## Background
Commercial laundries must clear lint from rafters, pipes and lamps, where it is a fire risk. A rental firm wants a portable lint-clearing fan on a telescoping mast. One person rolls it in, raises it and leaves it to sweep the roof. Units are hired out weekly, hauled in vans and bumped over sills by people who have had five minutes' instruction.

## Goals
- Raise the fan's centre to at least 3.8 m above the floor.
- When lowered, pass double doors 1.3 m wide and 2.1 m high, whichever way the fan points.
- Blow a jet of at least 20 m/s at the outlet.
- Sweep unattended from 15 degrees below level to 60 above, and all the way round within 20 minutes, without end.
- Give way without damage if the moving head meets a beam.

## Constraints
- 150 units a year, at a build cost below 5,000 euros.
- At most 100 kg, for two people and a tail lift.
- Sites offer 230 V, 60 Hz, single phase, 10 A, and compressed air at 6 bar through 8 mm hose. Rating: 800 W, with the fan at 3,450 rpm.
- Raised and blowing, it must stand on a floor that slopes 5 degrees.
- The head rises and sinks at no more than 0.15 m/s, also after a burst or broken supply line.
- A stop button or a loss of mains halts all motion. The head stays up, and nothing restarts by itself.
- Fan guards follow ISO 13857. Drives and bearings must survive air full of lint.
- The firm's depot replaces wearing parts with hand tools.
- The maker has a general fabrication and machine shop, with welding, machining, sheet work and printing. It buys castings, forgings, mouldings, extrusions, spinnings and coatings from regional suppliers.

## Design

## High roof, low door

At its steepest the nozzle will stand about 0.41 m above the tilt axis. Under a 2.1 m door the axis can then be at 1.69 m at most, so the mast must lift at least 3.8 − 1.69 = 2.11 m.

The load cases are:

- **Jet:** 0.7 m³/s at 23 m/s pushes back with 1.2 × 0.7 × 23 = 19 N.
- **Head:** yoke and fan are budgeted at 27 kg. With the top stage, the last tube lifts 31.4 kg, or 308 N.
- **Floor:** four casters on an uneven floor can leave two diagonal ones carrying everything, 490 N each at the 100 kg limit; each is rated for 100 kg.
- **Mast at its stops:** the full relief pressure pulls on every tube joint.

## Where the fan sits, and what moves it

| Choice | Taken | Alternative | Why the alternative loses |
|---|---|---|---|
| Fan | on the mast | blower on the floor, with a hose | a hose for 0.7 m³/s must stretch by 2.1 m and pass an endlessly turning joint |
| Lift | air in nested tubes | tubes with ropes and a winch | in a five-stage cascade the drive pulls about 5 × 308 N = 1.5 kN, through pulleys that collect lint |
| Turning | roller on a ring | toothed slewing ring | costs more, and needs a separate clutch for the beam |
| Nodding | crank and link | reversing motor | needs limit switches and a control circuit |

## Five stages on one pressure

Four longer stages could reach 3.8 m. I take five, for higher roofs, at the price of one more tube, piston and collar. The strokes are 4 × 533 + 505 = 2,637 mm.

The tubes step from 90 to 50 mm outside, with 1.8 mm walls. At 2.5 bar the smallest piston area, 54.4 mm across, gives 581 N. It needs 340 N with seal drag. The largest gives 1,466 N against 390 N.

Passages through the pistons join all the chambers, so one hand valve, one relief and one gauge serve the mast. A 1.4 mm orifice in the foot fitting meters the air both ways, and also meters the fall if the hose bursts.

Four 6 mm dowels pin each tube to its piston or foot block. The tube's foot is bored out to a 1.2 mm wall there, so that seals enter past the holes without touching them. At 3 bar the base tube's joint sees 1,759 N, even with no credit for weight: 1,759 / (4 × 6 × 1.2) = 61 MPa. At its collar three M5 screws share the same pull: 1,759 / (3 × 5 × 1.8) = 65 MPa. The tube yields at about 170 MPa.

An acetal bush under each collar guides the next stage. An acetal sleeve round that stage's foot meets the bush at full height, and so keeps an overlap. On the last stage, guide band and bush are then 137 mm apart, centre to centre. A rib drawn along each stage runs in the bush's slit and stops it turning.

## A head that turns and gives way

The yoke turns on two 6006 bearings, 70 mm apart between centres. A gearmotor of 1 rpm drives a 26 mm rubber roller round a fixed 374 mm ring. With the tyre squeezed by 1 mm the ratio is 373 / 25 = 14.9, so a turn takes 15 minutes.

The motor swings on a post. A spring of 33 N presses the roller on with 33 × 108 / 86 = 41 N. At a friction coefficient of 0.75 that turns the head with 41 × 0.75 × 0.1865 = 5.7 N m. The tyre's drag also swings the motor toward the ring or away from it, with a lever of 34 mm. One way the grip rises to 5.7 / (1 − 0.75 × 34/86) = 8.1 N m, the other way it falls to 4.4 N m. On a 5 degree floor, with the head's centre of mass 50 mm off the axis, it needs 265 × 0.087 × 0.05 = 1.2 N m. The motor's 8 N m at the roller is far more than the tyre can grip, so the roller slips if a beam holds the head.

## A nod without switches

The fan hangs on two trunnions in self-aligning bearings. The far one locates it, and the near one floats by 3 mm. A second gearmotor of the same type turns a 43 mm crank, which rocks a 60 mm lever through 2 × asin(43/60) = 92 degrees, once a minute. A second hole at 30 mm gives about 60 degrees.

With 13.8 kg balanced within 20 mm, the axis needs 13.8 × 9.81 × 0.02 = 2.7 N m. In mid-stroke the crank offers about 8 × 60/43 = 11 N m. A friction hub slips at 8 N m. Rubber buffers just beyond the sweep are the backup.

## A jet from 800 watts

The rated speed is that of a two-pole motor, so the impeller sits directly on the shaft of a totally enclosed 0.55 kW motor. I expect about 480 W at the shaft, or 1.3 N m.

Nine blades run with 2 mm of tip gap in a 288 mm barrel. Eight straighteners take out the swirl. The outlet is 213 mm inside, round an 80 mm spine, which leaves 0.0306 m². So 0.7 / 0.0306 = 23 m/s.

## Four legs within the doorway

The caster stems stand 445 mm either side of the mast's axis. With casters trailing inward by 42 mm, the jet's 19 × 4.24 = 81 N m works against 834 × 0.403 = 336 N m on a level floor.

Handle and control box hang over two of the legs. Those two are tube, of about 4 kg each. The opposite two are solid bar of about 11 kg, which balances the box and keeps weight low. The 100 kg limit rules out solid bar all round.

## Cheap to start, at 150 a year

The cost aim rules out casting and moulding tools. The tools that remain are the dies for the tubes and the forms for spinning.

| Pieces | Material | Process | What it asks of the shape |
|---|---|---|---|
| Plates of hub and shoes, crank, lever, link | S235 | laser, some rolled or reamed | flat blanks |
| Legs, handle | S235 | sawn tube and bar, welded | straight lengths |
| Mast stages | 6063-T6 | extruded, cold drawn | one section, with the rib in it |
| Pistons, collars, housings | 6061-T6 | turned | round, with cross holes |
| Guide bushes; stop sleeves | acetal | turned; cut and rolled hot | slit for the rib |
| Pan spindle; trunnions | C45; S355 | turned | seats in one chucking |
| Yoke, box, barrel, vanes | 5052-H32 | laser, folded or rolled | constant thickness |
| Inlet bell, nozzle cone | 3003-H14 | spun | open, round forms |

Motors, bearings, slip ring, friction hub, casters, valves and switchgear are bought.

## Mains, air and the stop button

Mains runs through main switch, earth-leakage breaker, contactor and overload relay. A coiled cord hangs from the control box to the head, where a slip ring passes the turning joint. A strip of keyed sockets feeds the motors. The fan's lead is clipped to the far arm and loops across at the trunnion.

Air passes regulator, hand valve and solenoid valve, then a hose to the mast's foot. The stop button and a loss of mains both drop the contactor and close the solenoid valve. The motors then wait for the start button. The solenoid valve reopens with the supply, but the hand valve is sprung shut, so the mast stays put. The fan motor's own thermal cut-out is reset by hand, with the mast down and the stop button pressed: one that resets itself would restart the fan as it cools.

## Building and servicing

1. Bolt hub, legs and shoes up in a levelling jig, then drill and pin the legs there, so that bolt play does not set the mast's plumb.
2. Nest the mast from the smallest tube outward, pin each foot, then fit bushes and collars from the top.
3. Lower the mast into the hub; add handle and box.
4. Fit spindle and ring, lower the yoke on, and add lock nut and slip ring.
5. Close the near arm, hang the fan, join the linkage and close the other covers.

In service, the roller and its motor are reached at the yoke's base, and both gearmotors are one spare part. The dowels have threads to draw them by. New mast seals mean taking the mast out to a bench.

## Check against the brief

| Target | Verdict |
|---|---|
| Fan centre at 3.8 m | met: 1.607 + 2.637 = 4.24 m |
| Doors 1.3 × 2.1 m | met as drawn: 1.10 m over swivelling casters, 2.02 m at the steepest nod; the stage locks may add 0.08 m of height at most |
| Jet of 20 m/s | to be tested; 23 m/s calculated |
| Sweep −15 to +60 degrees, a turn in 20 min | met on a level floor, on the long crank hole: −21 to +71 degrees, 15 min; a 5 degree floor leaves −16 to +66, less the mast's lean, which has to be measured |
| Gives way at a beam | to be tested: roller slips at about 4 or 8 N m, by direction; friction hub at 8 N m. Open for a rising head: nothing yields, and the mast can push with 1,466 − 390 = 1,076 N while the lever is held, so it needs a feeler that shuts the solenoid valve, or another limit |
| 100 kg | to be weighed; 85 kg budgeted, but the pieces may add up to about 93 kg before the stage locks |
| 230 V, 800 W, 3,450 rpm | to be tested: 480/0.7 + 30 + 5 = 721 W if the motor is 70% efficient; about 4.1 A of the site's 10 A, with the starting surge to be measured |
| 5 degree floor, blowing | to be tested; tipping estimated near 10 degrees |
| 0.15 m/s | to be tested; estimated 0.09 to 0.12 up, 0.04 to 0.09 down |
| Stop and loss of mains | missed: the head stays up only while nothing leaks, until the stages have their locks; then to be tested, with leakage at full height, the impeller's run-down without a brake, and the fan motor's thermal cut-out, which must not reset by itself |
| ISO 13857 | to be tested with a finger probe, above all round the motor's fins |
| Lint | to be tested, once ring and tyre have a wiper; enclosed motors, sealed bearings, felts and gaskets |
| Depot service | to be tested; mast seals need a dowel puller, and the bearings are lightly pressed in |
| Vans; one person, five minutes' instruction | to be tried with new users and on the road; lashing points and a strap for the lowered mast aren't drawn |
| 5,000 euros | not costed, so the parts list must be priced before release; served by the friction ring, the sheet and bar work, and the shared gearmotor |

Of these weak spots I accept the first; the second and the third must be cured before release, and the fourth tried. The model doesn't have the stage locks yet.

- With one pressure throughout, the operator cannot choose which stages stand out at part height.
- Only closed valves and tight seals hold the head up; there is no mechanical lock. A leak would bring it down on whoever stands below, so each stage needs a lock that holds it at any height and can be released from the floor only while air carries the stage, or the head would drop; this will add weight and cost. Still to be worked out are the grip on a thin tube, a release that reaches the upper collars from the floor, and the room: 100 − 93 = 7 kg and 0.08 m of height for all five.
- The turning torque depends on clean rubber, in air full of lint. Below a friction coefficient of about 0.17 the head stalls on a 5 degree floor, even without bearing drag. Ring and tyre need a wiper, which the model lacks, and then a run in lint.
- Between the casters the bolt heads under the mast are lowest, at 44 mm. A sill that catches them can pitch the machine over, so this has to be tried over a high sill. The firm must also name its highest: above 44 mm, the seat plate has to be raised or given a skid. A bottle shelf would clear the floor by only 23 mm; there is none, as the sites supply the air.

design.py (build123d, millimetres) builds the pieces and their assembly, and ends with product, the parts list, where each made piece names the folder of its shop programs. Its other words: bodies: what moves as one, the first standing still; joins: how the copies of a body hold; joints: a tree, each at 0 in the pose drawn; stops: copies that meet at the end of a range; loops: pins that close a linkage; couples: gears, screws, belts and cables; followers: pushed along until they touch; springs: their two ends; cables: drawn only; order: each copy with the way it comes from, and how far; show: about six seconds of the product at work; planet: wheels on a carrier; yearly: how many are made in a year; spec: the ratings, loads, sizes and flows of such a product; drives: what moves each axis; tools: tool points with their payload; tolerances: datums, sizes and fits that matter, by piece. Part 1 of 4:

FILE: design.py
"""Portable lint-clearing fan: a panning and tilting barrel fan on a five-stage pneumatic mast."""

from itertools import accumulate
from math import acos, asin, atan2, cos, degrees, hypot, radians, sin, sqrt, tan

from build123d import *


# ------------------------------------------------------------------ sizes

CLEAR = {4: 4.5, 5: 5.5, 6: 6.6, 8: 9, 10: 11, 12: 13, 16: 16.5, 22: 22.5}  # ISO 273 and panel holes
PITCH = {4: 0.7, 5: 0.8, 6: 1, 8: 1.25, 10: 1.5, 12: 1.75}
CLINCH_HOLE = {5: 6.4, 6: 8.7}
LEAD_IN, DRILL_POINT = 0.5, 0.3
SEAT_PRESS, JOURNAL_PLAY = 0.02, 0.02  # ISO 286 N7 and g6; every outer ring is held by shoulders too
SHEET_PLAY = 0.4  # a side, where coated sheet goes over coated sheet
GASKET_T, GASKET_GAP, SPACER_D, SPACER_GRIP = 3, 2, 10, 0.4  # foam, squeezed by a third, down to spacers that it grips
RIM_GASKET_T, RIM_GASKET_GAP = 6, 4  # foam that a wall's edge sinks into by a third

# Legs and casters; x runs outward from the mast
LEG_W, LEG_H, LEG_R, LEG_Z = 30, 90, 6, 155
LEG_WALL, CRUSH_D, WELD_CHAMFER = 4, {8: 14, 10: 16}, 2  # the bolts clamp through sleeves, welded in and dressed flush
SOLID_LEG_R = 2  # the two legs away from the handle are solid bar, and balance handle and box
LEG_FROM, LEG_TO, LEG_MITRE, LEG_PLAY = 54, 596, 20, 0.4
LEG_ANGLES = (45, 135, 225, 315)
LEG_CAP = (92, 27, 3)
HUB_BOLTS = ((98, 226), (135, 174))
HUB_PINS, LEG_PIN_D, LEG_PIN_L = ((98, 174), (135, 226)), 8, 45  # ISO 8752 spring pins keep each leg as it was set in the levelling jig
LEG_PLUG_AT, LEG_PLUG_D, LEG_PLUG_L, LEG_PLUG_HEAD = 18, 10, 8, (14, 4)  # closes the hole that a leg hangs by while it is coated
SHOE_BOLTS = ((552, 197), (582, 197))
SHOE_FROM, SHOE_TO, SHOE_T, SOLE_T, SHOE_H, SHOE_NOSE = 535, 654, 3, 6, 66, (56, 30)
CASTER_X, TRAIL, WHEEL_D, WHEEL_W, TYRE_T, STEM_L = 630, 42, 125, 32, 11, 25
CASTER_H = LEG_Z - SOLE_T
CASTER_ANGLES = (60, 75, 180, 240)

# Hub
SLEEVE_BORE, SLEEVE_T, SLEEVE_Z, SLEEVE_H, SLEEVE_SLIT = 93.5, 5, 105, 140, 10
STEADY_BORE, STEADY_D, STEADY_H = 90.5, 108, 20  # a closed ring: it steadies the base tube, and cannot squeeze its bore
CHEEK_T, CHEEK_TO, CHEEK_HEEL, CHEEK_TOE, CHEEK_CORNER = 5, 150, 75, 88, 20
TIE_D, TIE_X, TIE_Z = 16, 128, 110
SEAT_W, SEAT_T, SEAT_Z = 110, 6, 55

# Handle
POST_W, POST_WALL, POST_R, POST_X, POST_TOP = 25, 2, 3, 495, 980
FOOT_L, FOOT_W, FOOT_T, FOOT_BOLT = 80, 42, 10, 28
BRACE_Z, BRACE_ANGLE, BRACE_L, CROSS_BAR_AT, GRIP_AT = 830, 54, 255, 142, 238
GRIP_D, GRIP_L = 22, 130
PLUG_PRESS = 0.06  # the plugs hold by ribs that fold over, drawn as one skin
POST_XY = POST_X * cos(radians(45))

# Control box; x runs down its slope
BOX_L, BOX_W, BOX_H, BOX_T, BOX_SLOPE, BOX_BACK = 235, 190, 128, 1.5, 30, 8
HOOD_W, HOOD_INSET, HOOD_LANES = 100, 2, (-168, -122)  # the air valves hang beside the sealed box, in a hood that is open below
LID_H, LID_SCREW_Z, LID_SCREW_Y, LID_SEAL_W = 36, 112, 55, 12
BOX_PLATE, BOX_WINDOW = (-8, 190, 180, 6), (45, 165, 120)  # from, to, width, thickness
BOX_SCREWS = [(x, y) for x in (32, 175) for y in (-78, 78)]
RAIL_X, RAIL_L, RAIL_H, RAIL_SCREW = 72, 180, 7.5, 82  # EN 60715 rail 35 x 7.5
BREAKER, CONTACTOR = (56, 36, 82, 44, 66, 2), (15, 45, 77, 56, 78, 4)  # y, width, length, shoulder, height, poles
OVERLOAD, TERMINALS, CONTROL_X = (-30.5, 45, 70, 50, 72, 3), (-64, 21, 48, 28, 38, 3), 17
COIL_PORT, HOSE_PORT = (-30, 72), (HOOD_LANES[0], 45)  # y, z in the upper end walls
AIR_PORT, SWITCH_PORT, VALVE_PORT = (205, 35), (160, 55), (28, 20)  # x, z in the side walls
MAINS_PORT = (212, 68)
BOX_EARTH, LID_EARTH = (212, 36), (120, -28)
STOP_AT, START_AT, VALVE_AT, GAUGE_AT = (140, 55), (140, 5), (198, HOOD_LANES[0]), (198, HOOD_LANES[1])
VALVE_SHELF_X, VALVE_SHELF_Z, LEVER_WAY, GAUGE_WAY = 170, 122, 26, 44  # the lid lifts off over lever and gauge
BLOCKER_OUTLET, TEE_L, TEE_BRANCH = (-15, 0, -17), 28, 14  # the gauge's tee, on the mast's side of both valves
LEVEL_SHELF_AT, LEVEL_SHELF_W, BLOCKER_SCREW = (85, 94), 50, 10  # x, z; it is level, so that the filter's bowl hangs plumb

# Mast; tube 0 is the base tube
TUBE_D = (90, 82, 74, 66, 58, 50)
TUBE_WALL = 1.8  # cold drawn, the bore to H11
RIB_W, RIB_H, RIB_R, RIB_PLAY = 6, 1, 0.4, 0.4  # on the back of each stage, 1 mm clear of the bore round it
KEYWAY_W = 8  # wider than the guide's slit, so that the rib bears on acetal only
BASE_TOP, STACK = 885, 22
STROKE = (0, 533, 533, 533, 533, 505)
DRAWN_OUT = (0, 349, 533, 533, 533, 505)
COLLAR_H, COLLAR_LIP, COLLAR_WALL, COLLAR_SCREW_Z, COLLAR_ANGLES = 20, 6, 5, 6, (30, 150, 270)
WIPER_T, WIPER_SEAT, WIPER_RIM, WIPER_SQUEEZE = 3, 2, 2, 0.75  # felt in the top of each collar
GUIDE_L, GUIDE_FIT, GUIDE_PLAY = 40, 0.1, 0.2  # a turned bush under each collar: its play in the outer tube, and on the stage
STOP_SLEEVE_T, STOP_SLEEVE_PLAY = 1.5, 0.2  # wrapped round each stage's foot, clear of the bore
RELIEF, RELIEF_L, RAMP_L, MOUTH_BREAK = 0.6, 15, 2.5, 0.3  # each tube's foot is bored out past its holes, and ramps to the bore: the seals' way in
SPIGOT_L, SPIGOT_PLAY, STEP_PLAY = 26, 0.2, 0.1
TUBE_PIN_D, TUBE_PIN_L, PIN_PROUD, PIN_Z, PIN_ANGLES = 6, 16, 1, 10, (45, 135, 225, 315)  # ISO 8735 dowels pin each tube to its spigot; their chamfers stand outside its wall
PIN_HOLE, PIN_PILOT, PIN_DEPTH = TUBE_PIN_D - SEAT_PRESS, 5.8, 16  # N7, reamed through tube and spigot together
BLOCK_H, BLOCK_R, BLOCK_BOLT_Y, PORT_Z = 25, 44.8, 25, 12
PORT_D, PORT_PITCH, PORT_CORE, PORT_DEPTH, AIR_WAY = 13.16, 1.337, 11.8, 12, 6  # ISO 228 G1/4
PORT_FACE_D, PORT_FACE_R = 20, 43  # ISO 1179 spot face for the fitting's sealing ring
ORIFICE_D, FITTING_L = 1.4, 21  # meters the mast both ways, and its fall if a hose bursts
PISTON_HEAD, PISTON_PLAY, PISTON_RIM, PISTON_RECESS = 22, 0.7, 4, 24
BAND_Z, BAND_W, BAND_T, SEAL_Z, SEAL_W, SEAL_CORD, SEAL_GLAND = 3, 8, 1.5, 13.5, 4.8, 3.5, 3
STATIC_Z, STATIC_W, STATIC_CORD, STATIC_GLAND = 19.5, 2.8, 2, 1.5
PASSAGE_D, PASSAGE_L = 2.5, 6  # through pistons 1 to 4, open both ways: the whole mast fills, vents and is gauged by its foot
SOCKET_H, SOCKET_D, FLARE_D, FLARE_H, SOCKET_BOLTS = 108, 58, 74, 32, (64, 96)
WORK_BAR, RELIEF_BAR = 2.5, 3
LIFTED = (0, 390, 370, 360, 350, 340)  # weight and seal drag on each stage, in N

BORE = [d - 2 * TUBE_WALL for d in TUBE_D]
RISE = list(accumulate(DRAWN_OUT))
PISTON_H = PISTON_HEAD + SPIGOT_L
PISTON_Z = [SEAT_Z + BLOCK_H + SPIGOT_L + (i - 1) * PISTON_H + RISE[i] for i in range(6)]
TUBE_Z = [SEAT_Z + BLOCK_H] + [z + PISTON_HEAD for z in PISTON_Z[1:]]
SOCKET_Z = BASE_TOP + 4 * STACK + (STACK - COLLAR_H) + RISE[5]
TUBE_TOP = [BASE_TOP - COLLAR_LIP + i * STACK + RISE[i] for i in range(5)] + [SOCKET_Z + SOCKET_H]
TUBE_L = [top - z for top, z in zip(TUBE_TOP, TUBE_Z)]
STOP_SLEEVE_L = [0] + [TUBE_TOP[i - 1] - GUIDE_L - TUBE_Z[i] - (STROKE[i] - DRAWN_OUT[i]) for i in range(1, 6)]

# Pan joint; z = 0 is the yoke's underside
NECK_Z, NECK_D, PLUG_L, CORD_Z = -132, 50, 58, -96
SPINDLE_BORE, SPINDLE_TOP, CORD_WAY, CORD_WAY_L = 16, 70, 25, 124
GRIP_FACE_D, GRIP_FACE_R, CORD_GRIP_L, LEAD_D = 23, 22, 32, 7  # the cord grip's spot face and length, and the lead that it clamps
EARTH_Z, NECK_PLUG_D, NECK_PLUG_R = -120, 12, 24.2  # the earth screw is driven through this plug's hole
EARTH_FACE_D, EARTH_FACE_R = 10, 13  # its seat, inside the neck
RING_D, RING_ROD, RING_Z, SPOKE_D, SPOKES = 374, 14, -48, 12, 6
RING_HUB_D, RING_HUB_BORE, RING_HUB_H, RING_SET_ANGLES = 62, 40, 24, (60, 180)
PAN_BEARING, PAN_BEARING_Z, LAND_D = (30, 55, 13), (-24, 46), 36  # ISO 15 6006
PAN_HOUSING_D, PAN_LIP_D, PAN_LIP_T, PAN_FLANGE_D, PAN_FLANGE_T, PAN_BOLT_R = 72, 49, 3, 110, 10, 46
PAN_CAP_T, PAN_CAP_SCREW_R, FELT_T, FELT_SQUEEZE = 8, 31.75, 4, 1
ROLLER_D, ROLLER_SEAT, ROLLER_HUB, TYRE_H, ROLLER_TOP, ROLLER_SQUEEZE, ROLLER_SET_Z = 26, 16, 22, 20, 5, 1, -12
SLIP_Z, SLIP_D, SLIP_FLANGE, SLIP_SCREW_R, SLIP_PEG = 74, 35, 56, 23, (11, 0)
BRACKET_W, BRACKET_Y, BRACKET_FOOT, BRACKET_SCREW = 60, -58, 26, (18, -74)
GEAR_FACE, GEAR_L, GEARMOTOR_L, GEAR_SHAFT, GEAR_SHAFT_L, GEAR_FLAT, GEAR_BOLT_R = 80, 40, 98, 10, 32, 4, 47
ROLLER_X = -46
ROLLER_Y = sqrt(((RING_D + ROLLER_D) / 2 - ROLLER_SQUEEZE) ** 2 - ROLLER_X**2)
SWING_AT, SWING_T, SWING_BOSS_D, SWING_BOSS_H, SWING_POST_D, SWING_PLAY = (48, 168), 4, 32, 33, 16, 0.05  # the pan motor swings, and the roller follows the ring's run-out
SWING_BUSH = (20, 12, 24, 2)  # outside, length, flange and its thickness
SWING_STOP_D, SHAFT_WAY, SHAFT_FELT = 17, 30, (42, 8)
SPRING_X, SPRING_YS, ANCHOR_H, EYE_AT, EYE_HOLE = -60, (140, 30), 12, 7.5, 4
SPRING_WIRE, SPRING_D, SPRING_COILS, SPRING_FREE = 1.4, 13, 26, 58
YOKE_Z = TUBE_TOP[5] - NECK_Z

# Yoke; x is the way the fan blows, y the tilt axis
PAN, TILT, TILT_RANGE = -24, 15, (-22, 72)
YOKE_W, YOKE_D, YOKE_T, ARM_W, ARM_H, ARM_DROP, LIP_W = 710, 190, 2, 55, 480, 90, 20
CHANNEL_H, CAP_H, CAP_SCREW_Z, CAP_SCREW_Y = 110, 22, 101, (-255, -85, 85, 255)
BED_T, BED_W, BED_Y = 5, 182, (-90, 245)
PIVOT_Z, COVER_SCREW_X = 392, 82
NEAR_SCREW_Z, FAR_SCREW_Z = (156, 360, 436), (-60, 130, 290, 450)
CAPACITORS = ((-58, 250), (-38, 182))
BUFFER_R, BUFFER_ANGLES = 66, (40, 220)
STRIP_Y, STRIP_SCREW, EARTH_AT = -180, 40, (50, -125)
SOCKETS, SOCKET_PITCH, SOCKET_FLOOR, SOCKET_TOP, LEAD_PLUG = 6, 16, 10, 24, (12, 20, 26)
SEAL_STRIP_W, END_WALL_H, CAPACITOR_WAYS = 22, 140, ((-40, 70), (-12, 70))  # they close the yoke's base all round
GROMMET_AT, LOOP_AT = (-66, 55), (55, 350)
LEAD_BENDS, CLIP_ZS = ((GROMMET_AT[0], 185), (LOOP_AT[0], 215)), (148, 245)  # three clips hold the fan's lead on the far arm's wall, under the link's sweep
CLIP_W, CLIP_T, CLIP_H, CLIP_REACH = 10, 1.6, 5, 10
ARM_OUT, ARM_IN = YOKE_W / 2, YOKE_W / 2 - ARM_W
TRAY_H = ARM_W - GASKET_GAP - YOKE_T
NEAR_OPEN, FAR_OPEN = -ARM_OUT + TRAY_H, ARM_IN + TRAY_H
NEAR_COVER_Z, COVER_SEAM = CHANNEL_H + 8, 0.3  # the near cover is split at the trunnion, and clears the base cover

# Tilt drive, all
TILT_BEARING, TILT_BALL_D, TILT_BALL_W = (20, 35, 12), 29, 16  # ISO 12240 GE 20, self-aligning
TILT_FLOAT = 3  # the far bearing locates the barrel, the near journal floats
TILT_HOUSING_D, TILT_HOUSING_T, TILT_LIP_D, TILT_BOLT = 84, 15, 31, 24
TRUNNION_D, TRUNNION_IN, BOSS_D, BOSS_OUT, BOSS_DEPTH, BOSS_BOLT_Y = 25, 162, 36, 192, 32, 177
PAD_T, PAD_W, PAD_ANGLE = 4, 44, 40
SECTOR_R, SECTOR_HUB, SECTOR_T, SECTOR_HALF, SECTOR_Y = 72, 22, 6, 33, -316
STOP_PLATE_T, STOP_EYE, STOP_POST_D, STOP_POST_L, BUFFER_D, BUFFER_L = 5, 15, 14, 39, 20, 11
CRANK_AT, CRANK_R, CRANK_SHORT, CRANK_HUB, CRANK_T, LEVER_R, LEVER_HUB, LEVER_T, EYE_R = (36, 55), 43, 30, 14, 10, 60, 26, 6, 10
CLUTCH_D, CLUTCH_BORE, CLUTCH_SLEEVE, CLUTCH_FLANGE, CLUTCH_L = 45, 18, 35, 8, 26
LINK_T, LINK_W, PIN_D, PIN_L, BUSH_D = 6, 16, 8, 8, 10
CLUTCH_KEY = (6, 20, 3.5, 2.8)  # DIN 6885: width, length, depth in the shaft and in the hub
LEVER_Y = ARM_IN + GEAR_SHAFT_L
CLUTCH_Y = LEVER_Y - LEVER_T - CLUTCH_FLANGE
NEAR_SHOULDER, FAR_SHOULDER = -ARM_OUT + YOKE_T + TILT_HOUSING_T, ARM_IN + YOKE_T
TILT_MID = sum(TILT_RANGE) / 2
CRANK_TO_PIVOT = hypot(CRANK_AT[0], PIVOT_Z - CRANK_AT[1])
LEVER_RISE = sqrt(LEVER_R**2 - CRANK_R**2)
LINK_L = round(sqrt(CRANK_TO_PIVOT**2 - LEVER_RISE**2), 1)
LEVER_MID = degrees(atan2(CRANK_AT[1] - PIVOT_Z, CRANK_AT[0]) - acos(LEVER_RISE / CRANK_TO_PIVOT))

# Fan; z runs along the jet from the tilt axis, x points down
BARREL_D, BARREL_T, BARREL_Z, SEAM = 294, 3, (-22, 110), 0.2
BELL_D, BELL_T, BELL_Z, BELL_R = 360, 2, -50, 18
NOZZLE_T, CUFF_Z, CONE_Z, OUTLET_Z, OUTLET_D = 1.5, 90, (112, 250), 400, 216
NOZZLE_SCREW_Z, NOZZLE_SCREWS, NOZZLE_PILOT = 100, 6, 3.4
GUARD_T, GUARD_BAR, GUARD_SPOKES = 3, 3, 8
INLET_GUARD = (BELL_D / 2, 71.5, 7, 9.5, 10, 173)  # outer radius, that of the first ring, rings, slot, spoke, screw radius; in halves, to come off round the motor
GUARD_GAP, FIN_PLAY = 6, 1.5  # its teeth reach in between the motor's fins, so that no 12 mm finger passes
OUTLET_GUARD = (105, 36, 3, 19, 4, 22)  # ISO 13857: the blades are 90 mm behind the narrow slots and 300 mm behind the wide ones
MOTOR_Z, MOTOR_D, MOTOR_L, MOTOR_SPIGOT, MOTOR_BOLT_R, MOTOR_SHAFT, MOTOR_SHAFT_L = 15, 138, 180, 70, 42.5, 14, 30  # IEC 71 B14
MOTOR_BODY_R, FINS, FIN_T = 58, 24, 2.5
MOTOR_KEY = (5, 2.3)  # DIN 6885: width, depth in the hub
CORE_D, CORE_T, CORE_Z, MOTOR_SEAT_T = 150, 3, (-20, 36), 6
VANES, VANE_T, VANE_Z, VANE_CHORD, VANE_ANGLE, VANE_CAMBER = 6, 3, 7, 48, -102, 100  # the motor twists on them at about 190 Hz, clear of its 120 Hz ripple
SPINE_D, SPINE_T, SPINE_Z, SPINE_DISC_T = 80, 2, (257, 395), 4  # carries the straighteners and the outlet guard
STRAIGHTENERS, STRAIGHTENER_Z, STRAIGHTENER_CHORD, STRAIGHTENER_ANGLE, STRAIGHTENER_CAMBER, STRAIGHTENER_SHIFT = 8, 325, 135, -75, 200, 10  # turn 30 degrees of swirl out of the jet
HUB_Z, HUB_WEB, HUB_RIM, HUB_BOSS = (40, 88), 6, 5, 32
TAB_AT, TAB_W, TAB_L, TAB_HOLE = (-14, 14), 5, 3, 6  # two tabs set each blade's pitch, spacing and height
BALANCE_R, BALANCE_HOLES = 58, 12  # tapped M5, for the screws that balance the wheel to ISO 21940 G6.3
BLADES, BLADE_Z, BLADE_ANGLE, BLADE_CAMBER, BLADE_SKEW, BLADE_T, TIP_GAP = 9, 65, 25, 160, 25, 2, 2  # about 0.7 m3/s at 570 Pa, a jet of 23 m/s, for 480 W
BLADE_LEAD, BLADE_TRAIL = ((60, -25), (110, -31), (150, -54)), ((60, 25), (110, 29), (150, 22))  # radius, place on the chord

# Cords
CONNECTOR_AT, COUPLING_AT, CABLE_TIE_Z = (80, 0, 3327), (-54, -8, 412), 407
COIL_R, COIL_TURNS = 20, 54

UP = (Align.CENTER, Align.CENTER, Align.MIN)
DOWN = (Align.CENTER, Align.CENTER, Align.MAX)


# ------------------------------------------------------------------ features

def polar(r, angle):
    return r * cos(radians(angle)), r * sin(radians(angle))


def around(r, count, first=0):
    return [polar(r, first + 360 * k / count) for k in range(count)]


def radial(angle, r, z):
    """A plane that looks outward from the z axis."""
    return Plane((*polar(r, angle), z), x_dir=(0, 0, 1), z_dir=(*polar(1, angle), 0))


def facing(point, way):
    return Plane(point, z_dir=way)


def outline(corners, plane=Plane.XY, blend=fillet):
    """A sketch through corners (x, y), or (x, y, size) where the corner is blended."""
    with BuildSketch() as flat:
        with BuildLine():
            Polyline([c[:2] for c in corners], close=True)
        make_face()
        for x, y, size in (c for c in corners if len(c) == 3):
            blend(flat.vertices().sort_by_distance((x, y, 0))[0], size)
    return plane * flat.sketch


def half_section(*corners):
    """Half the section of a turned piece: corners (radius, z) or (radius, z, chamfer)."""
    return outline(corners, Plane.XZ, chamfer)


def rod(d, z0, z1, mode=Mode.ADD, at=(0, 0)):
    with Locations((*at, z0)):
        Cylinder(d / 2, z1 - z0, align=UP, mode=mode)


def block(xs, ys, zs, mode=Mode.ADD):
    with Locations((xs[0], ys[0], zs[0])):
        Box(xs[1] - xs[0], ys[1] - ys[0], zs[1] - zs[0], align=Align.MIN, mode=mode)


def hexagon(flats, z0, z1, mode=Mode.ADD):
    with BuildSketch(Plane.XY.offset(z0)) as flat:
        RegularPolygon(flats / 2, 6, major_radius=False)
    extrude(flat.sketch, z1 - z0, mode=mode)


def drill(plane, d, depth, spots=((0, 0),)):
    """Holes into the face that lies on plane."""
    with Locations(*[plane * Pos(*spot) for spot in spots]):
        Cylinder(d / 2, depth, align=DOWN, mode=Mode.SUBTRACT)


def drill_blind(plane, d, depth, spots=((0, 0),)):
    """Holes that end in the drill's point."""
    drill(plane, d, depth, spots)
    with Locations(*[plane * Pos(*spot, -depth) for spot in spots]):
        Cone(0, d / 2, DRILL_POINT * d, align=DOWN, mode=Mode.SUBTRACT)


def tap(plane, d, depth, spots=((0, 0),)):
    """Blind threads; the core hole runs three pitches further."""
    drill(plane, d, depth, spots)
    drill(plane, d - PITCH[d], depth + 3 * PITCH[d], spots)


def groove(root_d, z, width, depth=4):
    revolve(half_section((root_d / 2, z), (root_d / 2 + depth, z), (root_d / 2 + depth, z + width), (root_d / 2, z + width)), Axis.Z, mode=Mode.SUBTRACT)


def plate(corners, t, *holes):
    """A flat piece on z = 0; holes are (diameter, spots)."""
    with BuildPart() as piece:
        extrude(outline(corners), t, dir=(0, 0, 1))
        for d, spots in holes:
            drill(Plane.XY.offset(t), d, t, spots)
    return piece.part


def corners_of(xs, ys, r):
    return [(xs[0], ys[0], r), (xs[1], ys[0], r), (xs[1], ys[1], r), (xs[0], ys[1], r)]


def both(size):
    return -size / 2, size / 2


def ring(inside, outside, height, z=0):
    with BuildPart() as piece:
        rod(outside, z, z + height)
        rod(inside, z, z + height, Mode.SUBTRACT)
    return piece.part


def channel(xs, h, t, plane, lip=0):
    """The section of sheet bent to a U with an inside radius of t, and with lips turned inward."""
    (a, b), out = xs, 2 * t
    right = [(b, h, out), (b - lip, h), (b - lip, h - t), (b - t, h - t, t)] if lip else [(b, h), (b - t, h)]
    left = [(a + t, h - t, t), (a + lip, h - t), (a + lip, h), (a, h, out)] if lip else [(a + t, h), (a, h)]
    return outline([(a, 0, out), (b, 0, out), *right, (b - t, t, t), (a + t, t, t), *left], plane)


def tray(xs, ys, h, t, lip=0):
    """A folded tray on z = 0, relieved at the floor."""
    bend, seam = 2 * t, t + 0.2
    extrude(channel(xs, h, t, Plane.XZ.offset(-ys[0] - bend), lip), ys[1] - ys[0] - 2 * bend, dir=(0, 1, 0))
    extrude(channel(ys, h, t, Plane.YZ.offset(xs[0] + bend)), xs[1] - xs[0] - 2 * bend, dir=(1, 0, 0))
    for x in (xs[0], xs[1] - t):
        block((x, x + t), (ys[0] + seam, ys[1] - seam), (bend, h - bend if lip else h))
    for y in (ys[0], ys[1] - t):
        block((xs[0] + seam, xs[1] - seam), (y, y + t), (bend, h - bend - 1 if lip else h))


def gasket(xs, ys, width, t, *holes):
    with BuildPart() as piece:
        extrude(outline(corners_of(xs, ys, 3)), t)
        extrude(outline(corners_of((xs[0] + width, xs[1] - width), (ys[0] + width, ys[1] - width), 5)), t, mode=Mode.SUBTRACT)
        for d, spots in holes:
            drill(Plane.XY.offset(t), d, t, spots)
    return piece.part


def box_tube(w, h, wall, r, start, end):
    """Rectangular tube along x."""
    with BuildSketch(Plane.YZ.offset(start)) as section:
        RectangleRounded(w, h, r)
        RectangleRounded(w - 2 * wall, h - 2 * wall, r - wall, mode=Mode.SUBTRACT)
    extrude(section.sketch, end - start)


def rolled(inside, t, zs, gap, at=0):
    """Sheet rolled about z, with a gap of so many degrees at the angle at."""
    start = Plane.XZ.rotated((0, 0, at + gap / 2))
    revolve(outline([(inside / 2, zs[0]), (inside / 2 + t, zs[0]), (inside / 2 + t, zs[1]), (inside / 2, zs[1])], start), Axis.Z, 360 - gap)


# ------------------------------------------------------------------ base

CHEEK_Y = LEG_W / 2 + LEG_PLAY
CHEEK_FROM = sqrt((SLEEVE_BORE / 2 + SLEEVE_T) ** 2 - CHEEK_Y**2)
LEG_TOP, LEG_MID = LEG_Z + LEG_H, LEG_Z + LEG_H / 2
LEG_FLANKS = [Plane((0, -s * LEG_W / 2, 0), x_dir=(s, 0, 0), z_dir=(0, -s, 0)) for s in (1, -1)]
LEG_END = Plane(Pos(LEG_TO, 0, 0) * Rot(0, 90 - LEG_MITRE, 0))
SOLID_LEG_END = Plane(LEG_END.origin + (LEG_CAP[2], 0, 0), x_dir=LEG_END.x_dir, z_dir=LEG_END.z_dir)
LEG_PLUG_SPOT = (-LEG_PLUG_AT, 0)
BLOCK_BOLTS = [(0, -BLOCK_BOLT_Y), (0, BLOCK_BOLT_Y)]


def make_hub_sleeve():
    with BuildPart() as sleeve:
        rolled(SLEEVE_BORE, SLEEVE_T, (0, SLEEVE_H), SLEEVE_SLIT, at=270)
    return sleeve.part


def make_steady_ring():
    """Its notches let the base tube's pins pass."""
    with BuildPart() as steady:
        revolve(half_section(*corners_of((STEADY_BORE / 2, STEADY_D / 2), (0, STEADY_H), 1)), Axis.Z)
        with PolarLocations(0, len(PIN_ANGLES), PIN_ANGLES[0]):
            block((0, SLEEVE_BORE / 2), both(KEYWAY_W), (0, STEADY_H), Mode.SUBTRACT)
    return steady.part


def make_hub_cheek():
    corners = [(CHEEK_FROM, SEAT_Z), (CHEEK_HEEL, SEAT_Z, 10), (CHEEK_TO, CHEEK_TOE, 12), (CHEEK_TO, LEG_TOP, CHEEK_CORNER), (CHEEK_FROM, LEG_TOP)]
    return plate(corners, CHEEK_T, (CLEAR[10], HUB_BOLTS), (LEG_PIN_D, HUB_PINS))


def make_cheek_tie():
    with BuildPart() as bar:
        Cylinder(TIE_D / 2, 2 * CHEEK_Y)
    return bar.part


def make_seat_plate():
    return plate(corners_of(both(SEAT_W), both(SEAT_W), 10), SEAT_T, (CLEAR[8], BLOCK_BOLTS))


def mitre_leg(at):
    split(bisect_by=facing((at, 0, 0), (cos(radians(LEG_MITRE)), 0, sin(radians(LEG_MITRE)))), keep=Keep.BOTTOM)


def make_leg():
    with BuildPart() as leg:
        box_tube(LEG_W, LEG_H, LEG_WALL, LEG_R, LEG_FROM, LEG_TO + LEG_H)
        mitre_leg(LEG_TO)
        for d, bolts in ((10, HUB_BOLTS), (8, SHOE_BOLTS)):
            with Locations(*[flank * Pos(x * flank.x_dir.X, z - LEG_MID) for flank in LEG_FLANKS for x, z in bolts]):
                CounterSinkHole((CRUSH_D[d] + 0.1) / 2, CRUSH_D[d] / 2 + WELD_CHAMFER, LEG_W / 2, counter_sink_angle=90)
        drill(LEG_FLANKS[0], LEG_PIN_D, LEG_W, [(x, z - LEG_MID) for x, z in HUB_PINS])
        drill(Plane.XY.offset(LEG_H / 2), CLEAR[8], LEG_H, [(POST_X + x, 0) for x in (-FOOT_BOLT, FOOT_BOLT)])
    return leg.part


def make_solid_leg():
    with BuildPart() as leg:
        extrude(outline(corners_of(both(LEG_W), both(LEG_H), SOLID_LEG_R), Plane.YZ.offset(LEG_FROM)), LEG_TO + LEG_H - LEG_FROM, dir=(1, 0, 0))
        mitre_leg(LEG_TO + LEG_CAP[2])
        for d, spots in ((CLEAR[10], HUB_BOLTS), (CLEAR[8], SHOE_BOLTS), (LEG_PIN_D, HUB_PINS)):
            drill(LEG_FLANKS[0], d, LEG_W, [(x, z - LEG_MID) for x, z in spots])
        drill_blind(SOLID_LEG_END, LEG_PLUG_D, 2 * LEG_PLUG_L, [LEG_PLUG_SPOT])
    return leg.part


def make_leg_pin():
    with BuildPart() as pin:
        r, end = LEG_PIN_D / 2, LEG_PIN_L / 2
        revolve(half_section((r - 1.5, -end), (r - 0.5, -end), (r, 2 - end), (r, end - 2), (r - 0.5, end), (r - 1.5, end)), Axis.Z)
        block((0, r), both(1), both(LEG_PIN_L), Mode.SUBTRACT)
    return pin.part


def make_leg_plug():
    r, (head, height) = (LEG_PLUG_D + PLUG_PRESS) / 2, LEG_PLUG_HEAD
    with BuildPart() as plug:
        revolve(half_section((0, 0), (r - 1.5, 0), (r - 1.5, -LEG_PLUG_L), (r, -LEG_PLUG_L, 0.8), (r, 0), (head / 2, 0), (head / 2, height, 2), (0, height)), Axis.Z)
    return plug.part


def make_leg_sleeve():
    return ring(CLEAR[10], CRUSH_D[10], LEG_W)


def make_shoe_sleeve():
    return ring(CLEAR[8], CRUSH_D[8], LEG_W)


def make_leg_cap():
    return plate(corners_of(both(LEG_CAP[0]), both(LEG_CAP[1]), LEG_R), LEG_CAP[2], (LEG_PLUG_D, [LEG_PLUG_SPOT]))


def make_shoe_sole():
    return plate(corners_of((SHOE_FROM, SHOE_TO), (-CHEEK_Y, CHEEK_Y), 1), SOLE_T, (CLEAR[12], [(CASTER_X, 0)]))


def make_shoe_cheek():
    top = CASTER_H + SHOE_H
    corners = [(SHOE_FROM, CASTER_H), (SHOE_TO, CASTER_H), (SHOE_TO, top - SHOE_NOSE[1], 8), (SHOE_TO - SHOE_NOSE[0], top, 8), (SHOE_FROM, top, 8)]
    return plate(corners, SHOE_T, (CLEAR[8], SHOE_BOLTS))


def make_caster_stem():
    with BuildPart() as stem:
        rod(12, CASTER_H, CASTER_H + STEM_L)
        hexagon(24, CASTER_H - 4, CASTER_H)
        rod(56, CASTER_H - 10, CASTER_H - 4)
        rod(20, CASTER_H - 18, CASTER_H - 10)
    return stem.part


def make_caster_fork():
    axle, crown, gap = (TRAIL, WHEEL_D / 2), CASTER_H - 10.1, WHEEL_W / 2 + 4
    with BuildPart() as fork:
        rod(62, crown - 11, crown)
        cheek = [(-24, crown - 6), (-22, crown - 24, 10), (TRAIL - 8, axle[1] - 16, 10), (TRAIL + 16, axle[1] - 8, 10), (26, crown - 6)]
        for y in (gap + 3, -gap):
            extrude(outline(cheek, Plane.XZ.offset(y - 3)), 3, dir=(0, -1, 0))
        with Locations(Plane.XZ * Pos(*axle)):
            Cylinder(6, 2 * gap + 6)
            with Locations((0, 0, gap + 6), (0, 0, -gap - 6)):
                Cylinder(9, 6)
        pedal = [(26, crown - 9), (70, crown - 12), (96, crown - 8), (96, crown - 5), (70, crown - 9), (26, crown - 6)]
        extrude(outline(pedal, Plane.XZ), 14, both=True)
        rod(20.1, CASTER_H - 18.1, crown, Mode.SUBTRACT)
    return fork.part


def make_caster_wheel():
    rim, half = WHEEL_D / 2 - TYRE_T, WHEEL_W / 2
    side = [(6.05, half + 3.8), (16, half + 3.8), (18, 6), (rim - 8, 6), (rim - 5, half), (rim, half)]
    with BuildPart() as wheel:
        revolve(half_section(*side, *[(r, -z) for r, z in reversed(side)]), Axis.Z)
    return wheel.part


def make_caster_tyre():
    with BuildPart() as tyre:
        revolve(outline([(WHEEL_D / 2 - TYRE_T, -WHEEL_W / 2), (WHEEL_D / 2, -WHEEL_W / 2, 7), (WHEEL_D / 2, WHEEL_W / 2, 7), (WHEEL_D / 2 - TYRE_T, WHEEL_W / 2)], Plane.XZ), Axis.Z)
    return tyre.part


# ------------------------------------------------------------------ handle and control box

POST_L, CROSS_BAR_L = POST_TOP - LEG_TOP - FOOT_T, 2 * POST_XY - POST_W
FOOT_HOLES = [(-FOOT_BOLT, 0), (FOOT_BOLT, 0)]
RAIL_SCREWS = [(RAIL_X, -RAIL_SCREW), (RAIL_X, RAIL_SCREW)]
LID_X = (-SHEET_PLAY - BOX_T, BOX_L + SHEET_PLAY + BOX_T)
LID_TOP = BOX_H + RIM_GASKET_GAP + BOX_T
HOOD_Y = -BOX_W / 2 - HOOD_W
HOOD_SPAN = (HOOD_Y + BOX_T, -BOX_W / 2)
LID_BUTTONS = (STOP_AT, START_AT)
BLOCKER_SCREWS = [(s * BLOCKER_SCREW, HOOD_LANES[0]) for s in (-1, 1)]
LIFT_EXHAUST = (-10, 0, -62)


def square_tube(length):
    with BuildPart() as tube:
        box_tube(POST_W, POST_W, POST_WALL, POST_R, 0, length)
    return tube.part


def make_post():
    return square_tube(POST_L)


def make_cross_bar():
    return square_tube(CROSS_BAR_L)


def make_brace():
    with BuildPart() as brace:
        box_tube(POST_W, POST_W, POST_WALL, POST_R, -POST_W, BRACE_L)
        split(bisect_by=facing((0, 0, 0), (cos(radians(BRACE_ANGLE)), 0, -sin(radians(BRACE_ANGLE)))))
    return brace.part


def make_grip():
    return ring(GRIP_D - 2 * POST_WALL, GRIP_D, GRIP_L)


def make_post_foot():
    return plate(corners_of(both(FOOT_L), both(FOOT_W), 10), FOOT_T, (8, FOOT_HOLES))


def make_box_plate():
    with BuildPart() as frame:
        add(plate(corners_of(BOX_PLATE[:2], both(BOX_PLATE[2]), 8), BOX_PLATE[3], (6, BOX_SCREWS), (5, RAIL_SCREWS)))
        extrude(outline(corners_of(BOX_WINDOW[:2], both(BOX_WINDOW[2]), 12)), BOX_PLATE[3], mode=Mode.SUBTRACT)
    return frame.part


def make_square_plug():
    inside = POST_W - 2 * POST_WALL + PLUG_PRESS
    with BuildPart() as plug:
        extrude(outline(corners_of(both(POST_W), both(POST_W), POST_R)), 4)
        extrude(outline(corners_of(both(inside), both(inside), POST_R - POST_WALL)), -14)
        rod(inside - 4, -14, 0, Mode.SUBTRACT)
    return plug.part


def make_round_plug():
    r = (GRIP_D + PLUG_PRESS) / 2 - POST_WALL
    with BuildPart() as plug:
        revolve(half_section((0, 0), (7, 0), (7, -14), (r, -14, 0.8), (r, 0), (GRIP_D / 2, 0), (GRIP_D / 2, 4, 1.5), (0, 4)), Axis.Z)
    return plug.part


def make_control_box():
    with BuildPart() as box:
        tray((0, BOX_L), both(BOX_W), BOX_H, BOX_T)
        floor = Plane.XY.offset(BOX_T)
        drill(floor, CLEAR[6], BOX_T, BOX_SCREWS)
        drill(floor, CLEAR[5], BOX_T, [*RAIL_SCREWS, BOX_EARTH])
        drill(floor, CLEAR[16], BOX_T, [MAINS_PORT])
        drill(Plane.YZ.offset(BOX_T), CLEAR[16], BOX_T, [COIL_PORT])
        drill(Plane.XZ.offset(BOX_W / 2), CLEAR[16], BOX_T, [VALVE_PORT])
        drill(Plane.XZ.offset(BOX_T - BOX_W / 2), CLEAR[22], BOX_T, [SWITCH_PORT])
        drill(Plane.YZ.offset(BOX_L), CLINCH_HOLE[5], BOX_L, [(y, LID_SCREW_Z) for y in (-LID_SCREW_Y, LID_SCREW_Y)])
    return box.part


def make_air_hood():
    """Drawn lying on its outer wall: y is the box's z."""
    with BuildPart() as hood:
        extrude(channel((HOOD_INSET - BOX_L, -HOOD_INSET), HOOD_W, BOX_T, Plane.XZ), BOX_H, dir=(0, 1, 0))
        drill(Plane.XY.offset(BOX_T), CLEAR[16], BOX_T, [(-AIR_PORT[0], AIR_PORT[1])])
        drill(Plane.YZ.offset(-HOOD_INSET), CLEAR[16], BOX_T, [(HOSE_PORT[1], HOSE_PORT[0] - HOOD_Y)])
    return hood.part


def make_valve_shelf():
    return plate(corners_of((VALVE_SHELF_X, BOX_L - HOOD_INSET - BOX_T), HOOD_SPAN, 2), BOX_T, (CLEAR[22], [VALVE_AT, GAUGE_AT]))


def make_level_shelf():
    return plate(corners_of(both(LEVEL_SHELF_W), HOOD_SPAN, 1), BOX_T, (CLEAR[22], [(0, HOOD_LANES[1])]), (CLEAR[4], BLOCKER_SCREWS))


def make_box_lid():
    """Covers box and hood; drawn lying on its top."""
    over, top = SHEET_PLAY + BOX_T, Plane.XY.offset(BOX_T)
    with BuildPart() as lid:
        tray(LID_X, (-BOX_W / 2 - over, over - HOOD_Y), LID_H, BOX_T)
        for d, spots in ((CLEAR[22], LID_BUTTONS), (LEVER_WAY, [VALVE_AT]), (GAUGE_WAY, [GAUGE_AT]), (CLEAR[5], [LID_EARTH])):
            drill(top, d, BOX_T, [(x, -y) for x, y in spots])
        drill(Plane.YZ.offset(LID_X[1]), CLEAR[5], LID_X[1] - LID_X[0], [(y, LID_TOP - LID_SCREW_Z) for y in (-LID_SCREW_Y, LID_SCREW_Y)])
    return lid.part


def make_lid_gasket():
    return gasket((0, BOX_L), both(BOX_W), LID_SEAL_W, RIM_GASKET_T)


def make_mounting_rail():
    side = [(13.5, 0), (13.5, RAIL_H - 1), (17.5, RAIL_H - 1), (17.5, RAIL_H), (12.5, RAIL_H), (12.5, 1)]
    with BuildPart() as rail:
        extrude(outline([*side, *[(-x, z) for x, z in reversed(side)]], Plane.XZ), RAIL_L / 2, both=True)
        drill(Plane.XY.offset(1), CLEAR[5], 1, [(0, -RAIL_SCREW), (0, RAIL_SCREW)])
    return rail.part


def rail_device(width, length, shoulder, height, poles, control=False):
    """Switchgear that snaps over the rail's flanges; z = 0 is the rail's face."""
    with BuildPart() as device:
        block(both(length), both(width), (-3, shoulder))
        block(both(min(45, length - 20)), both(width), (shoulder, height))
        block(both(35), both(width), (-1, 0), Mode.SUBTRACT)
        block(both(34), both(width), (-3, 0), Mode.SUBTRACT)
        screws = [(s * (length / 2 - 5), (k - (poles - 1) / 2) * width / poles) for k in range(poles) for s in (-1, 1)]
        drill(Plane.XY.offset(shoulder), 4.5, 5, screws)
        if control:
            drill(Plane.XY.offset(height), 4.5, 5, [(-CONTROL_X, 0), (CONTROL_X, 0)])
        block((-6, 6), both(width / 2), (height, height + 3))
    return device.part


def make_breaker():
    return rail_device(*BREAKER[1:])


def make_contactor():
    return rail_device(*CONTACTOR[1:], control=True)


def make_overload_relay():
    return rail_device(*OVERLOAD[1:], control=True)


def make_terminal_block():
    return rail_device(*TERMINALS[1:])


def panel_device(*head, length=48):
    """Head and M22 body of a device for a 22.5 hole (IEC 60947-5-1); z = 0 is the panel's face."""
    with BuildPart() as device:
        revolve(half_section((0, -length), (9.5, -length), (9.5, -14), (11, -14), (11, 0), *head), Axis.Z)
    return device.part


def make_stop_button():
    return panel_device((15, 0), (15, 8), (9, 8), (9, 14), (20, 14), (20, 24, 5), (0, 24))


def make_start_button():
    return panel_device((15, 0), (15, 9, 1.5), (11, 9), (11, 11, 1), (0, 11))


def make_pressure_gauge():
    return panel_device((21, 0), (21, 14, 2), (18, 14), (18, 12), (0, 12), length=24)


def make_main_switch():
    with BuildPart() as switch:
        add(panel_device((24, 0), (24, 6, 2), (15, 6), (15, 12), (0, 12)))
        block(both(40), both(8), (12, 24))
    return switch.part


def make_lift_valve():
    """Its M22 neck comes up through the panel, whose back is z = 0."""
    with BuildPart() as valve:
        block(both(36), both(26), (-62, 0))
        rod(22, 0, 10)
        rod(7, 10, 24)
        rod(16, 24, 38)
        fillet(valve.edges().sort_by(Axis.Z)[-1], 5)
        drill(facing((-18, 0, -50), (-1, 0, 0)), 10, 9)
        drill(facing(LIFT_EXHAUST, (0, 0, -1)), 10, 9)
    return valve.part


def make_relief_valve():
    with BuildPart() as valve:
        rod(10, -7, 0)
        hexagon(14, 0, 16)
        rod(11, 16, 26)
    return valve.part


def make_filter_regulator():
    with BuildPart() as regulator:
        block(both(40), both(40), (-38, 0))
        rod(22, 0, 10)
        rod(19, 10, 28)
        rod(34, -92, -38)
        fillet(regulator.edges().sort_by(Axis.Z)[0], 8)
        rod(8, -102, -92)  # the drain
    return regulator.part


def make_blocking_valve():
    """Hangs under z = 0, its coil below its body."""
    with BuildPart() as valve:
        block(both(30), both(26), (-26, 0))
        extrude(outline(corners_of(both(30), both(26), 6), Plane.XY.offset(-26)), -34)
        rod(8, -64, -60)  # the hand override
        drill(Plane.XY, 4, 10, [(x, 0) for x, _ in BLOCKER_SCREWS])
        drill(facing(BLOCKER_OUTLET, (-1, 0, 0)), 10, 9)
    return valve.part


def make_gauge_tee():
    """Its branch swivels, and looks along +x."""
    with BuildPart() as tee:
        rod(10, -7, 0)
        hexagon(13, 0, 4)
        rod(12, 4, TEE_L)
        with Locations(Plane.YZ * Pos(0, TEE_BRANCH)):
            Cylinder(4.5, TEE_BRANCH, align=UP)
            Cylinder(2.05, TEE_BRANCH, align=UP, mode=Mode.SUBTRACT)
        rod(AIR_WAY, -7, TEE_L, Mode.SUBTRACT)
    return tee.part


def thin_nut(d, flats, height):
    with BuildPart() as nut:
        hexagon(flats, 0, height)
        rod(d, 0, height, Mode.SUBTRACT)
    return nut.part


def make_panel_nut():
    return thin_nut(22, 27, 5)


def make_gland_nut():
    return thin_nut(16, 20, 4)


def gland(d, flats, height, bore):
    with BuildPart() as piece:
        revolve(half_section((bore / 2, -8), (d / 2, -8), (d / 2, 5.5), (flats * 0.55, 5.5), (flats * 0.55, height, 3), (bore / 2, height)), Axis.Z)
        hexagon(flats, 0, 3.5)
        rod(bore, 0, 3.5, Mode.SUBTRACT)
    return piece.part


def make_cable_gland():
    return gland(16, 19, 25, 10)


def make_hose_bulkhead():
    with BuildPart() as fitting:
        rod(16, -14, 0)
        hexagon(19, 0, 6)
        rod(14, 6, 16)
        rod(8, -14, 16, Mode.SUBTRACT)
    return fitting.part


def make_exhaust_silencer():
    with BuildPart() as silencer:
        rod(10, -7, 0)
        hexagon(13, 0, 4)
        rod(11, 4, 18)
    return silencer.part


def make_air_inlet():
    """A push-in elbow whose mouth looks along +x."""
    with BuildPart() as fitting:
        rod(16, -14, 0)
        hexagon(19, 0, 5)
        rod(17, 5, 26)
        with Locations(Plane.YZ * Pos(0, 16)):
            Cylinder(7.5, 28, align=UP)
            Cylinder(4.1, 28, align=UP, mode=Mode.SUBTRACT)
        rod(AIR_WAY, -14, 19, Mode.SUBTRACT)
    return fitting.part


def make_foot_orifice():
    """A straight push-in fitting; a key in its mouth tightens it."""
    with BuildPart() as fitting:
        revolve(half_section((0, -9), (PORT_D / 2, -9), (PORT_D / 2, 0), (9, 0), (9, 5), (7.5, 6), (7.5, FITTING_L), (4.1, FITTING_L), (4.1, 5), (0, 5)), Axis.Z)
        hexagon(5, -4, 5, Mode.SUBTRACT)
        rod(ORIFICE_D, -9, -4, Mode.SUBTRACT)
    return fitting.part


# ------------------------------------------------------------------ mast

def spigot_line(i, z):
    """The corners of the spigot in tube i, from its shoulder at z to the axis."""
    step, r = (BORE[i] - STEP_PLAY) / 2 + RELIEF, (BORE[i] - SPIGOT_PLAY) / 2
    return (step, z), (step, z + RELIEF_L - 1), (r, z + RELIEF_L + 1), (r, z + SPIGOT_L, 1), (0, z + SPIGOT_L)


def pin_mouths(i, z):
    """Where the pins enter a tube i whose foot is at z."""
    return [radial(angle, TUBE_D[i] / 2, z + PIN_Z) for angle in PIN_ANGLES]


def finish_spigot(i, z):
    groove(BORE[i] - 2 * STATIC_GLAND, z + STATIC_Z, STATIC_W)
    for mouth in pin_mouths(i, z):
        drill(mouth, PIN_HOLE, PIN_DEPTH)
        drill_blind(mouth, PIN_PILOT, PIN_DEPTH + LEAD_IN)


def make_tube_pin():
    """Its outer end is z = 0, and has the thread that it is drawn by."""
    r = TUBE_PIN_D / 2
    with BuildPart() as pin:
        revolve(half_section((0, -TUBE_PIN_L), (r - 0.3, -TUBE_PIN_L), (r, 1.2 - TUBE_PIN_L), (r, -0.8), (r - 0.3, 0), (0, 0)), Axis.Z)
        tap(Plane.XY, 4, 6)
    return pin.part

def make_foot_block():
    top, port = BLOCK_H + SPIGOT_L, radial(180, PORT_FACE_R, PORT_Z)
    with BuildPart() as foot:
        revolve(half_section((0, 0), (BLOCK_R, 0, 1), (BLOCK_R, BLOCK_H), *spigot_line(0, BLOCK_H)), Axis.Z)
        finish_spigot(0, BLOCK_H)
        drill(Plane.XY.offset(top), AIR_WAY, top - PORT_Z)
        drill(port.offset(3), PORT_FACE_D, 3)
        drill_blind(port, AIR_WAY, PORT_FACE_R + 0.8 * AIR_WAY)
        drill(port, PORT_D, PORT_DEPTH)
        drill(port, PORT_CORE, PORT_DEPTH + 4)
        tap(Plane.YX, 8, 16, [(y, x) for x, y in BLOCK_BOLTS])
    return foot.part


def mouth_line(i):
    """The corners of the bore at the foot of tube i."""
    r = BORE[i] / 2 + RELIEF
    return (r + MOUTH_BREAK, 0), (r, MOUTH_BREAK), (r, RELIEF_L), (BORE[i] / 2, RELIEF_L + RAMP_L)


def mast_tube(i):
    r, length = TUBE_D[i] / 2, TUBE_L[i]
    with BuildPart() as tube:
        with BuildSketch():
            Circle(r)
            if i:
                RectangleRounded(RIB_W, r + RIB_H, RIB_R, align=(Align.CENTER, Align.MIN))
            Circle(BORE[i] / 2, mode=Mode.SUBTRACT)
        extrude(amount=length)
        revolve(half_section((0, 0), *mouth_line(i), (0, RELIEF_L + RAMP_L)), Axis.Z, mode=Mode.SUBTRACT)
        for mouth in pin_mouths(i, 0):
            drill(mouth, PIN_HOLE, 2 * TUBE_WALL)
        if i < 5:
            for angle in COLLAR_ANGLES:
                drill(radial(angle, r, length + COLLAR_LIP - COLLAR_H + COLLAR_SCREW_Z), CLEAR[5], 2 * TUBE_WALL)
        else:
            for z in SOCKET_BOLTS:
                drill(radial(0, r, length - SOCKET_H + z), CLEAR[8], 2 * r)
    return tube.part


def piston(i):
    """Runs in tube i - 1 and carries tube i."""
    r, recess = (BORE[i - 1] - PISTON_PLAY) / 2, BORE[i] / 2 - PISTON_RIM
    with BuildPart() as piece:
        revolve(half_section((0, PISTON_RECESS), (recess, PISTON_RECESS), (recess, 0, LEAD_IN), (r, 0, 1), (r, PISTON_HEAD, LEAD_IN), *spigot_line(i, PISTON_HEAD)), Axis.Z)
        groove(band_root(i), BAND_Z, BAND_W)
        groove(BORE[i - 1] - 2 * SEAL_GLAND, SEAL_Z, SEAL_W)
        finish_spigot(i, PISTON_HEAD)
        if i < 5:
            drill_blind(Plane.XY.offset(PISTON_H), AIR_WAY, PISTON_H - PISTON_RECESS - PASSAGE_L)
            drill(Plane.XY.offset(PISTON_H), PASSAGE_D, PISTON_H - PISTON_RECESS)
    return piece.part


def band_root(i):
    return BORE[i - 1] - 2 * BAND_T - 0.2


def guide_band(i):
    with BuildPart() as band:
        rolled(band_root(i), BAND_T, (0.1, BAND_W - 0.1), 2)
    return band.part


def seal_bore(i):
    return int(BORE[i - 1] - 2 * SEAL_GLAND)


def static_bore(i):
    return int(BORE[i] - 2 * STATIC_GLAND)


def o_ring(bore, cord):
    with BuildPart() as piece:
        Torus((bore + cord) / 2, cord / 2)
    return piece.part


def stop_sleeve(i):
    """Stands on piston i, over the ends of its pins, and meets the guide bush at full height."""
    inside = TUBE_D[i] + STOP_SLEEVE_PLAY
    with BuildPart() as sleeve:
        rolled(inside, STOP_SLEEVE_T, (0, STOP_SLEEVE_L[i]), 2 * degrees(asin(KEYWAY_W / inside)), at=90)
        for mouth in pin_mouths(i, 0):
            drill(mouth.offset(2 * STOP_SLEEVE_T), CLEAR[TUBE_PIN_D], 4 * STOP_SLEEVE_T)
    return sleeve.part


def guide_holes(i):
    """Where the tips of the collar's screws enter the bush."""
    return [radial(angle, BORE[i - 1] / 2, GUIDE_L + COLLAR_LIP - COLLAR_H + COLLAR_SCREW_Z) for angle in COLLAR_ANGLES]


def guide_bush(i):
    """Lies under the collar of tube i - 1 and guides tube i, whose rib runs in its slit."""
    inside, outside = (TUBE_D[i] + GUIDE_PLAY) / 2, (BORE[i - 1] - GUIDE_FIT) / 2
    with BuildPart() as bush:
        revolve(half_section(*corners_of((inside, outside), (0, GUIDE_L), MOUTH_BREAK)), Axis.Z)
        block(both(RIB_W + RIB_PLAY), (0, outside + 1), (0, GUIDE_L), Mode.SUBTRACT)
        for hole in guide_holes(i):
            drill(hole, CLEAR[5], 4)
    return bush.part


def keyway_to(i):
    return TUBE_D[i] / 2 + RIB_H + RIB_PLAY / 2


def collar(i):
    """Caps tube i."""
    r, seat, lip = TUBE_D[i] / 2 + COLLAR_WALL, TUBE_D[i] / 2 + 0.1, TUBE_D[i + 1] / 2 + 0.5
    with BuildPart() as piece:
        revolve(half_section((seat, 0, LEAD_IN), (r, 0, 1), (r, COLLAR_H, 1), (r - WIPER_RIM, COLLAR_H), (r - WIPER_RIM, COLLAR_H - WIPER_SEAT),
                             (lip, COLLAR_H - WIPER_SEAT), (lip, COLLAR_H - COLLAR_LIP), (seat, COLLAR_H - COLLAR_LIP)), Axis.Z)
        block(both(KEYWAY_W), (0, keyway_to(i)), (0, COLLAR_H), Mode.SUBTRACT)
        for angle in COLLAR_ANGLES:
            drill(radial(angle, r, COLLAR_SCREW_Z), 5, COLLAR_WALL + 1)
    return piece.part


def wiper(i):
    """Lies in the collar of tube i - 1, covers its keyway, and wipes tube i and its rib."""
    with BuildPart() as felt:
        rod(TUBE_D[i - 1] + 2 * (COLLAR_WALL - WIPER_RIM), 0, WIPER_T)
        rod(TUBE_D[i] - 2 * WIPER_SQUEEZE, 0, WIPER_T, Mode.SUBTRACT)
        block(both(RIB_W - WIPER_SQUEEZE), (0, TUBE_D[i] / 2 + RIB_H - WIPER_SQUEEZE / 2), (0, WIPER_T), Mode.SUBTRACT)
    return felt.part


def make_head_socket():
    bore = TUBE_D[5] / 2 + 0.1
    with BuildPart() as socket:
        revolve(half_section((bore, 0, LEAD_IN), (FLARE_D / 2, 0, 1), (FLARE_D / 2, 8), (SOCKET_D / 2, FLARE_H), (SOCKET_D / 2, SOCKET_H, 1.5), (bore, SOCKET_H, LEAD_IN)), Axis.Z)
        block(both(KEYWAY_W), (0, keyway_to(5)), (0, SOCKET_H), Mode.SUBTRACT)
        for z in SOCKET_BOLTS:
            drill(radial(0, SOCKET_D / 2, z), CLEAR[8], SOCKET_D)
    return socket.part


def make_base_tube():
    return mast_tube(0)


def make_stage_tube_1():
    return mast_tube(1)


def make_stage_tube_2():
    return mast_tube(2)


def make_stage_tube_3():
    return mast_tube(3)


def make_stage_tube_4():
    return mast_tube(4)


def make_stage_tube_5():
    return mast_tube(5)


def make_piston_1():
    return piston(1)


def make_piston_2():
    return piston(2)


def make_piston_3():
    return piston(3)


def make_piston_4():
    return piston(4)


def make_piston_5():
    return piston(5)


def make_stop_sleeve_1():
    return stop_sleeve(1)


def make_stop_sleeve_2():
    return stop_sleeve(2)


def make_stop_sleeve_3():
    return stop_sleeve(3)


def make_stop_sleeve_4():
    return stop_sleeve(4)


def make_stop_sleeve_5():
    return stop_sleeve(5)


def make_guide_bush_1():
    return guide_bush(1)


def make_guide_bush_2():
    return guide_bush(2)


def make_guide_bush_3():
    return guide_bush(3)


def make_guide_bush_4():
    return guide_bush(4)


def make_guide_bush_5():
    return guide_bush(5)


def make_collar_1():
    return collar(0)


def make_collar_2():
    return collar(1)


def make_collar_3():
    return collar(2)


def make_collar_4():
    return collar(3)


def make_collar_5():
    return collar(4)


def make_wiper_1():
    return wiper(1)


def make_wiper_2():
    return wiper(2)


def make_wiper_3():
    return wiper(3)


def make_wiper_4():
    return wiper(4)


def make_wiper_5():
    return wiper(5)


# ------------------------------------------------------------------ pan joint

PAN_TOP = PAN_BEARING_Z[1] + PAN_BEARING[2]
RING_HUB_Z = RING_Z - RING_HUB_H / 2
SPOKE_L = round(sqrt((RING_D / 2 - RING_ROD) ** 2 - (SPOKE_D / 2) ** 2) - RING_HUB_D / 2, 1)
PAN_BOLTS = around(PAN_BOLT_R, 4, 45)
PAN_CAP_SCREWS = around(PAN_CAP_SCREW_R, 3)
SLIP_SCREWS = around(SLIP_SCREW_R, 3, 90)
GEAR_BOLTS = around(GEAR_BOLT_R, 4, 45)
BRACKET_SCREWS = [(s * BRACKET_SCREW[0], BRACKET_SCREW[1]) for s in (-1, 1)]
FLOOR_Z = YOKE_T + BED_T
ROLLER_BOTTOM = RING_Z - TYRE_H / 2
SWING_Z = FLOOR_Z + SWING_BUSH[3]
PAN_MOTOR_Z = SWING_Z + SWING_T
SWING_TOP = PAN_MOTOR_Z + SWING_BOSS_H
SWING_POST_L = SWING_TOP + SWING_BUSH[3] + 0.3 - FLOOR_Z
ROLLER_DEPTH = ROLLER_TOP - (PAN_MOTOR_Z - GEAR_SHAFT_L) + 2
PAN_MOTOR_BOLTS = [(ROLLER_X + x, ROLLER_Y + y) for x, y in GEAR_BOLTS]
SWING_RANGE = round(degrees((SWING_STOP_D - 8.5) / 2 / max(hypot(x - SWING_AT[0], y - SWING_AT[1]) for x, y in PAN_MOTOR_BOLTS)), 2)
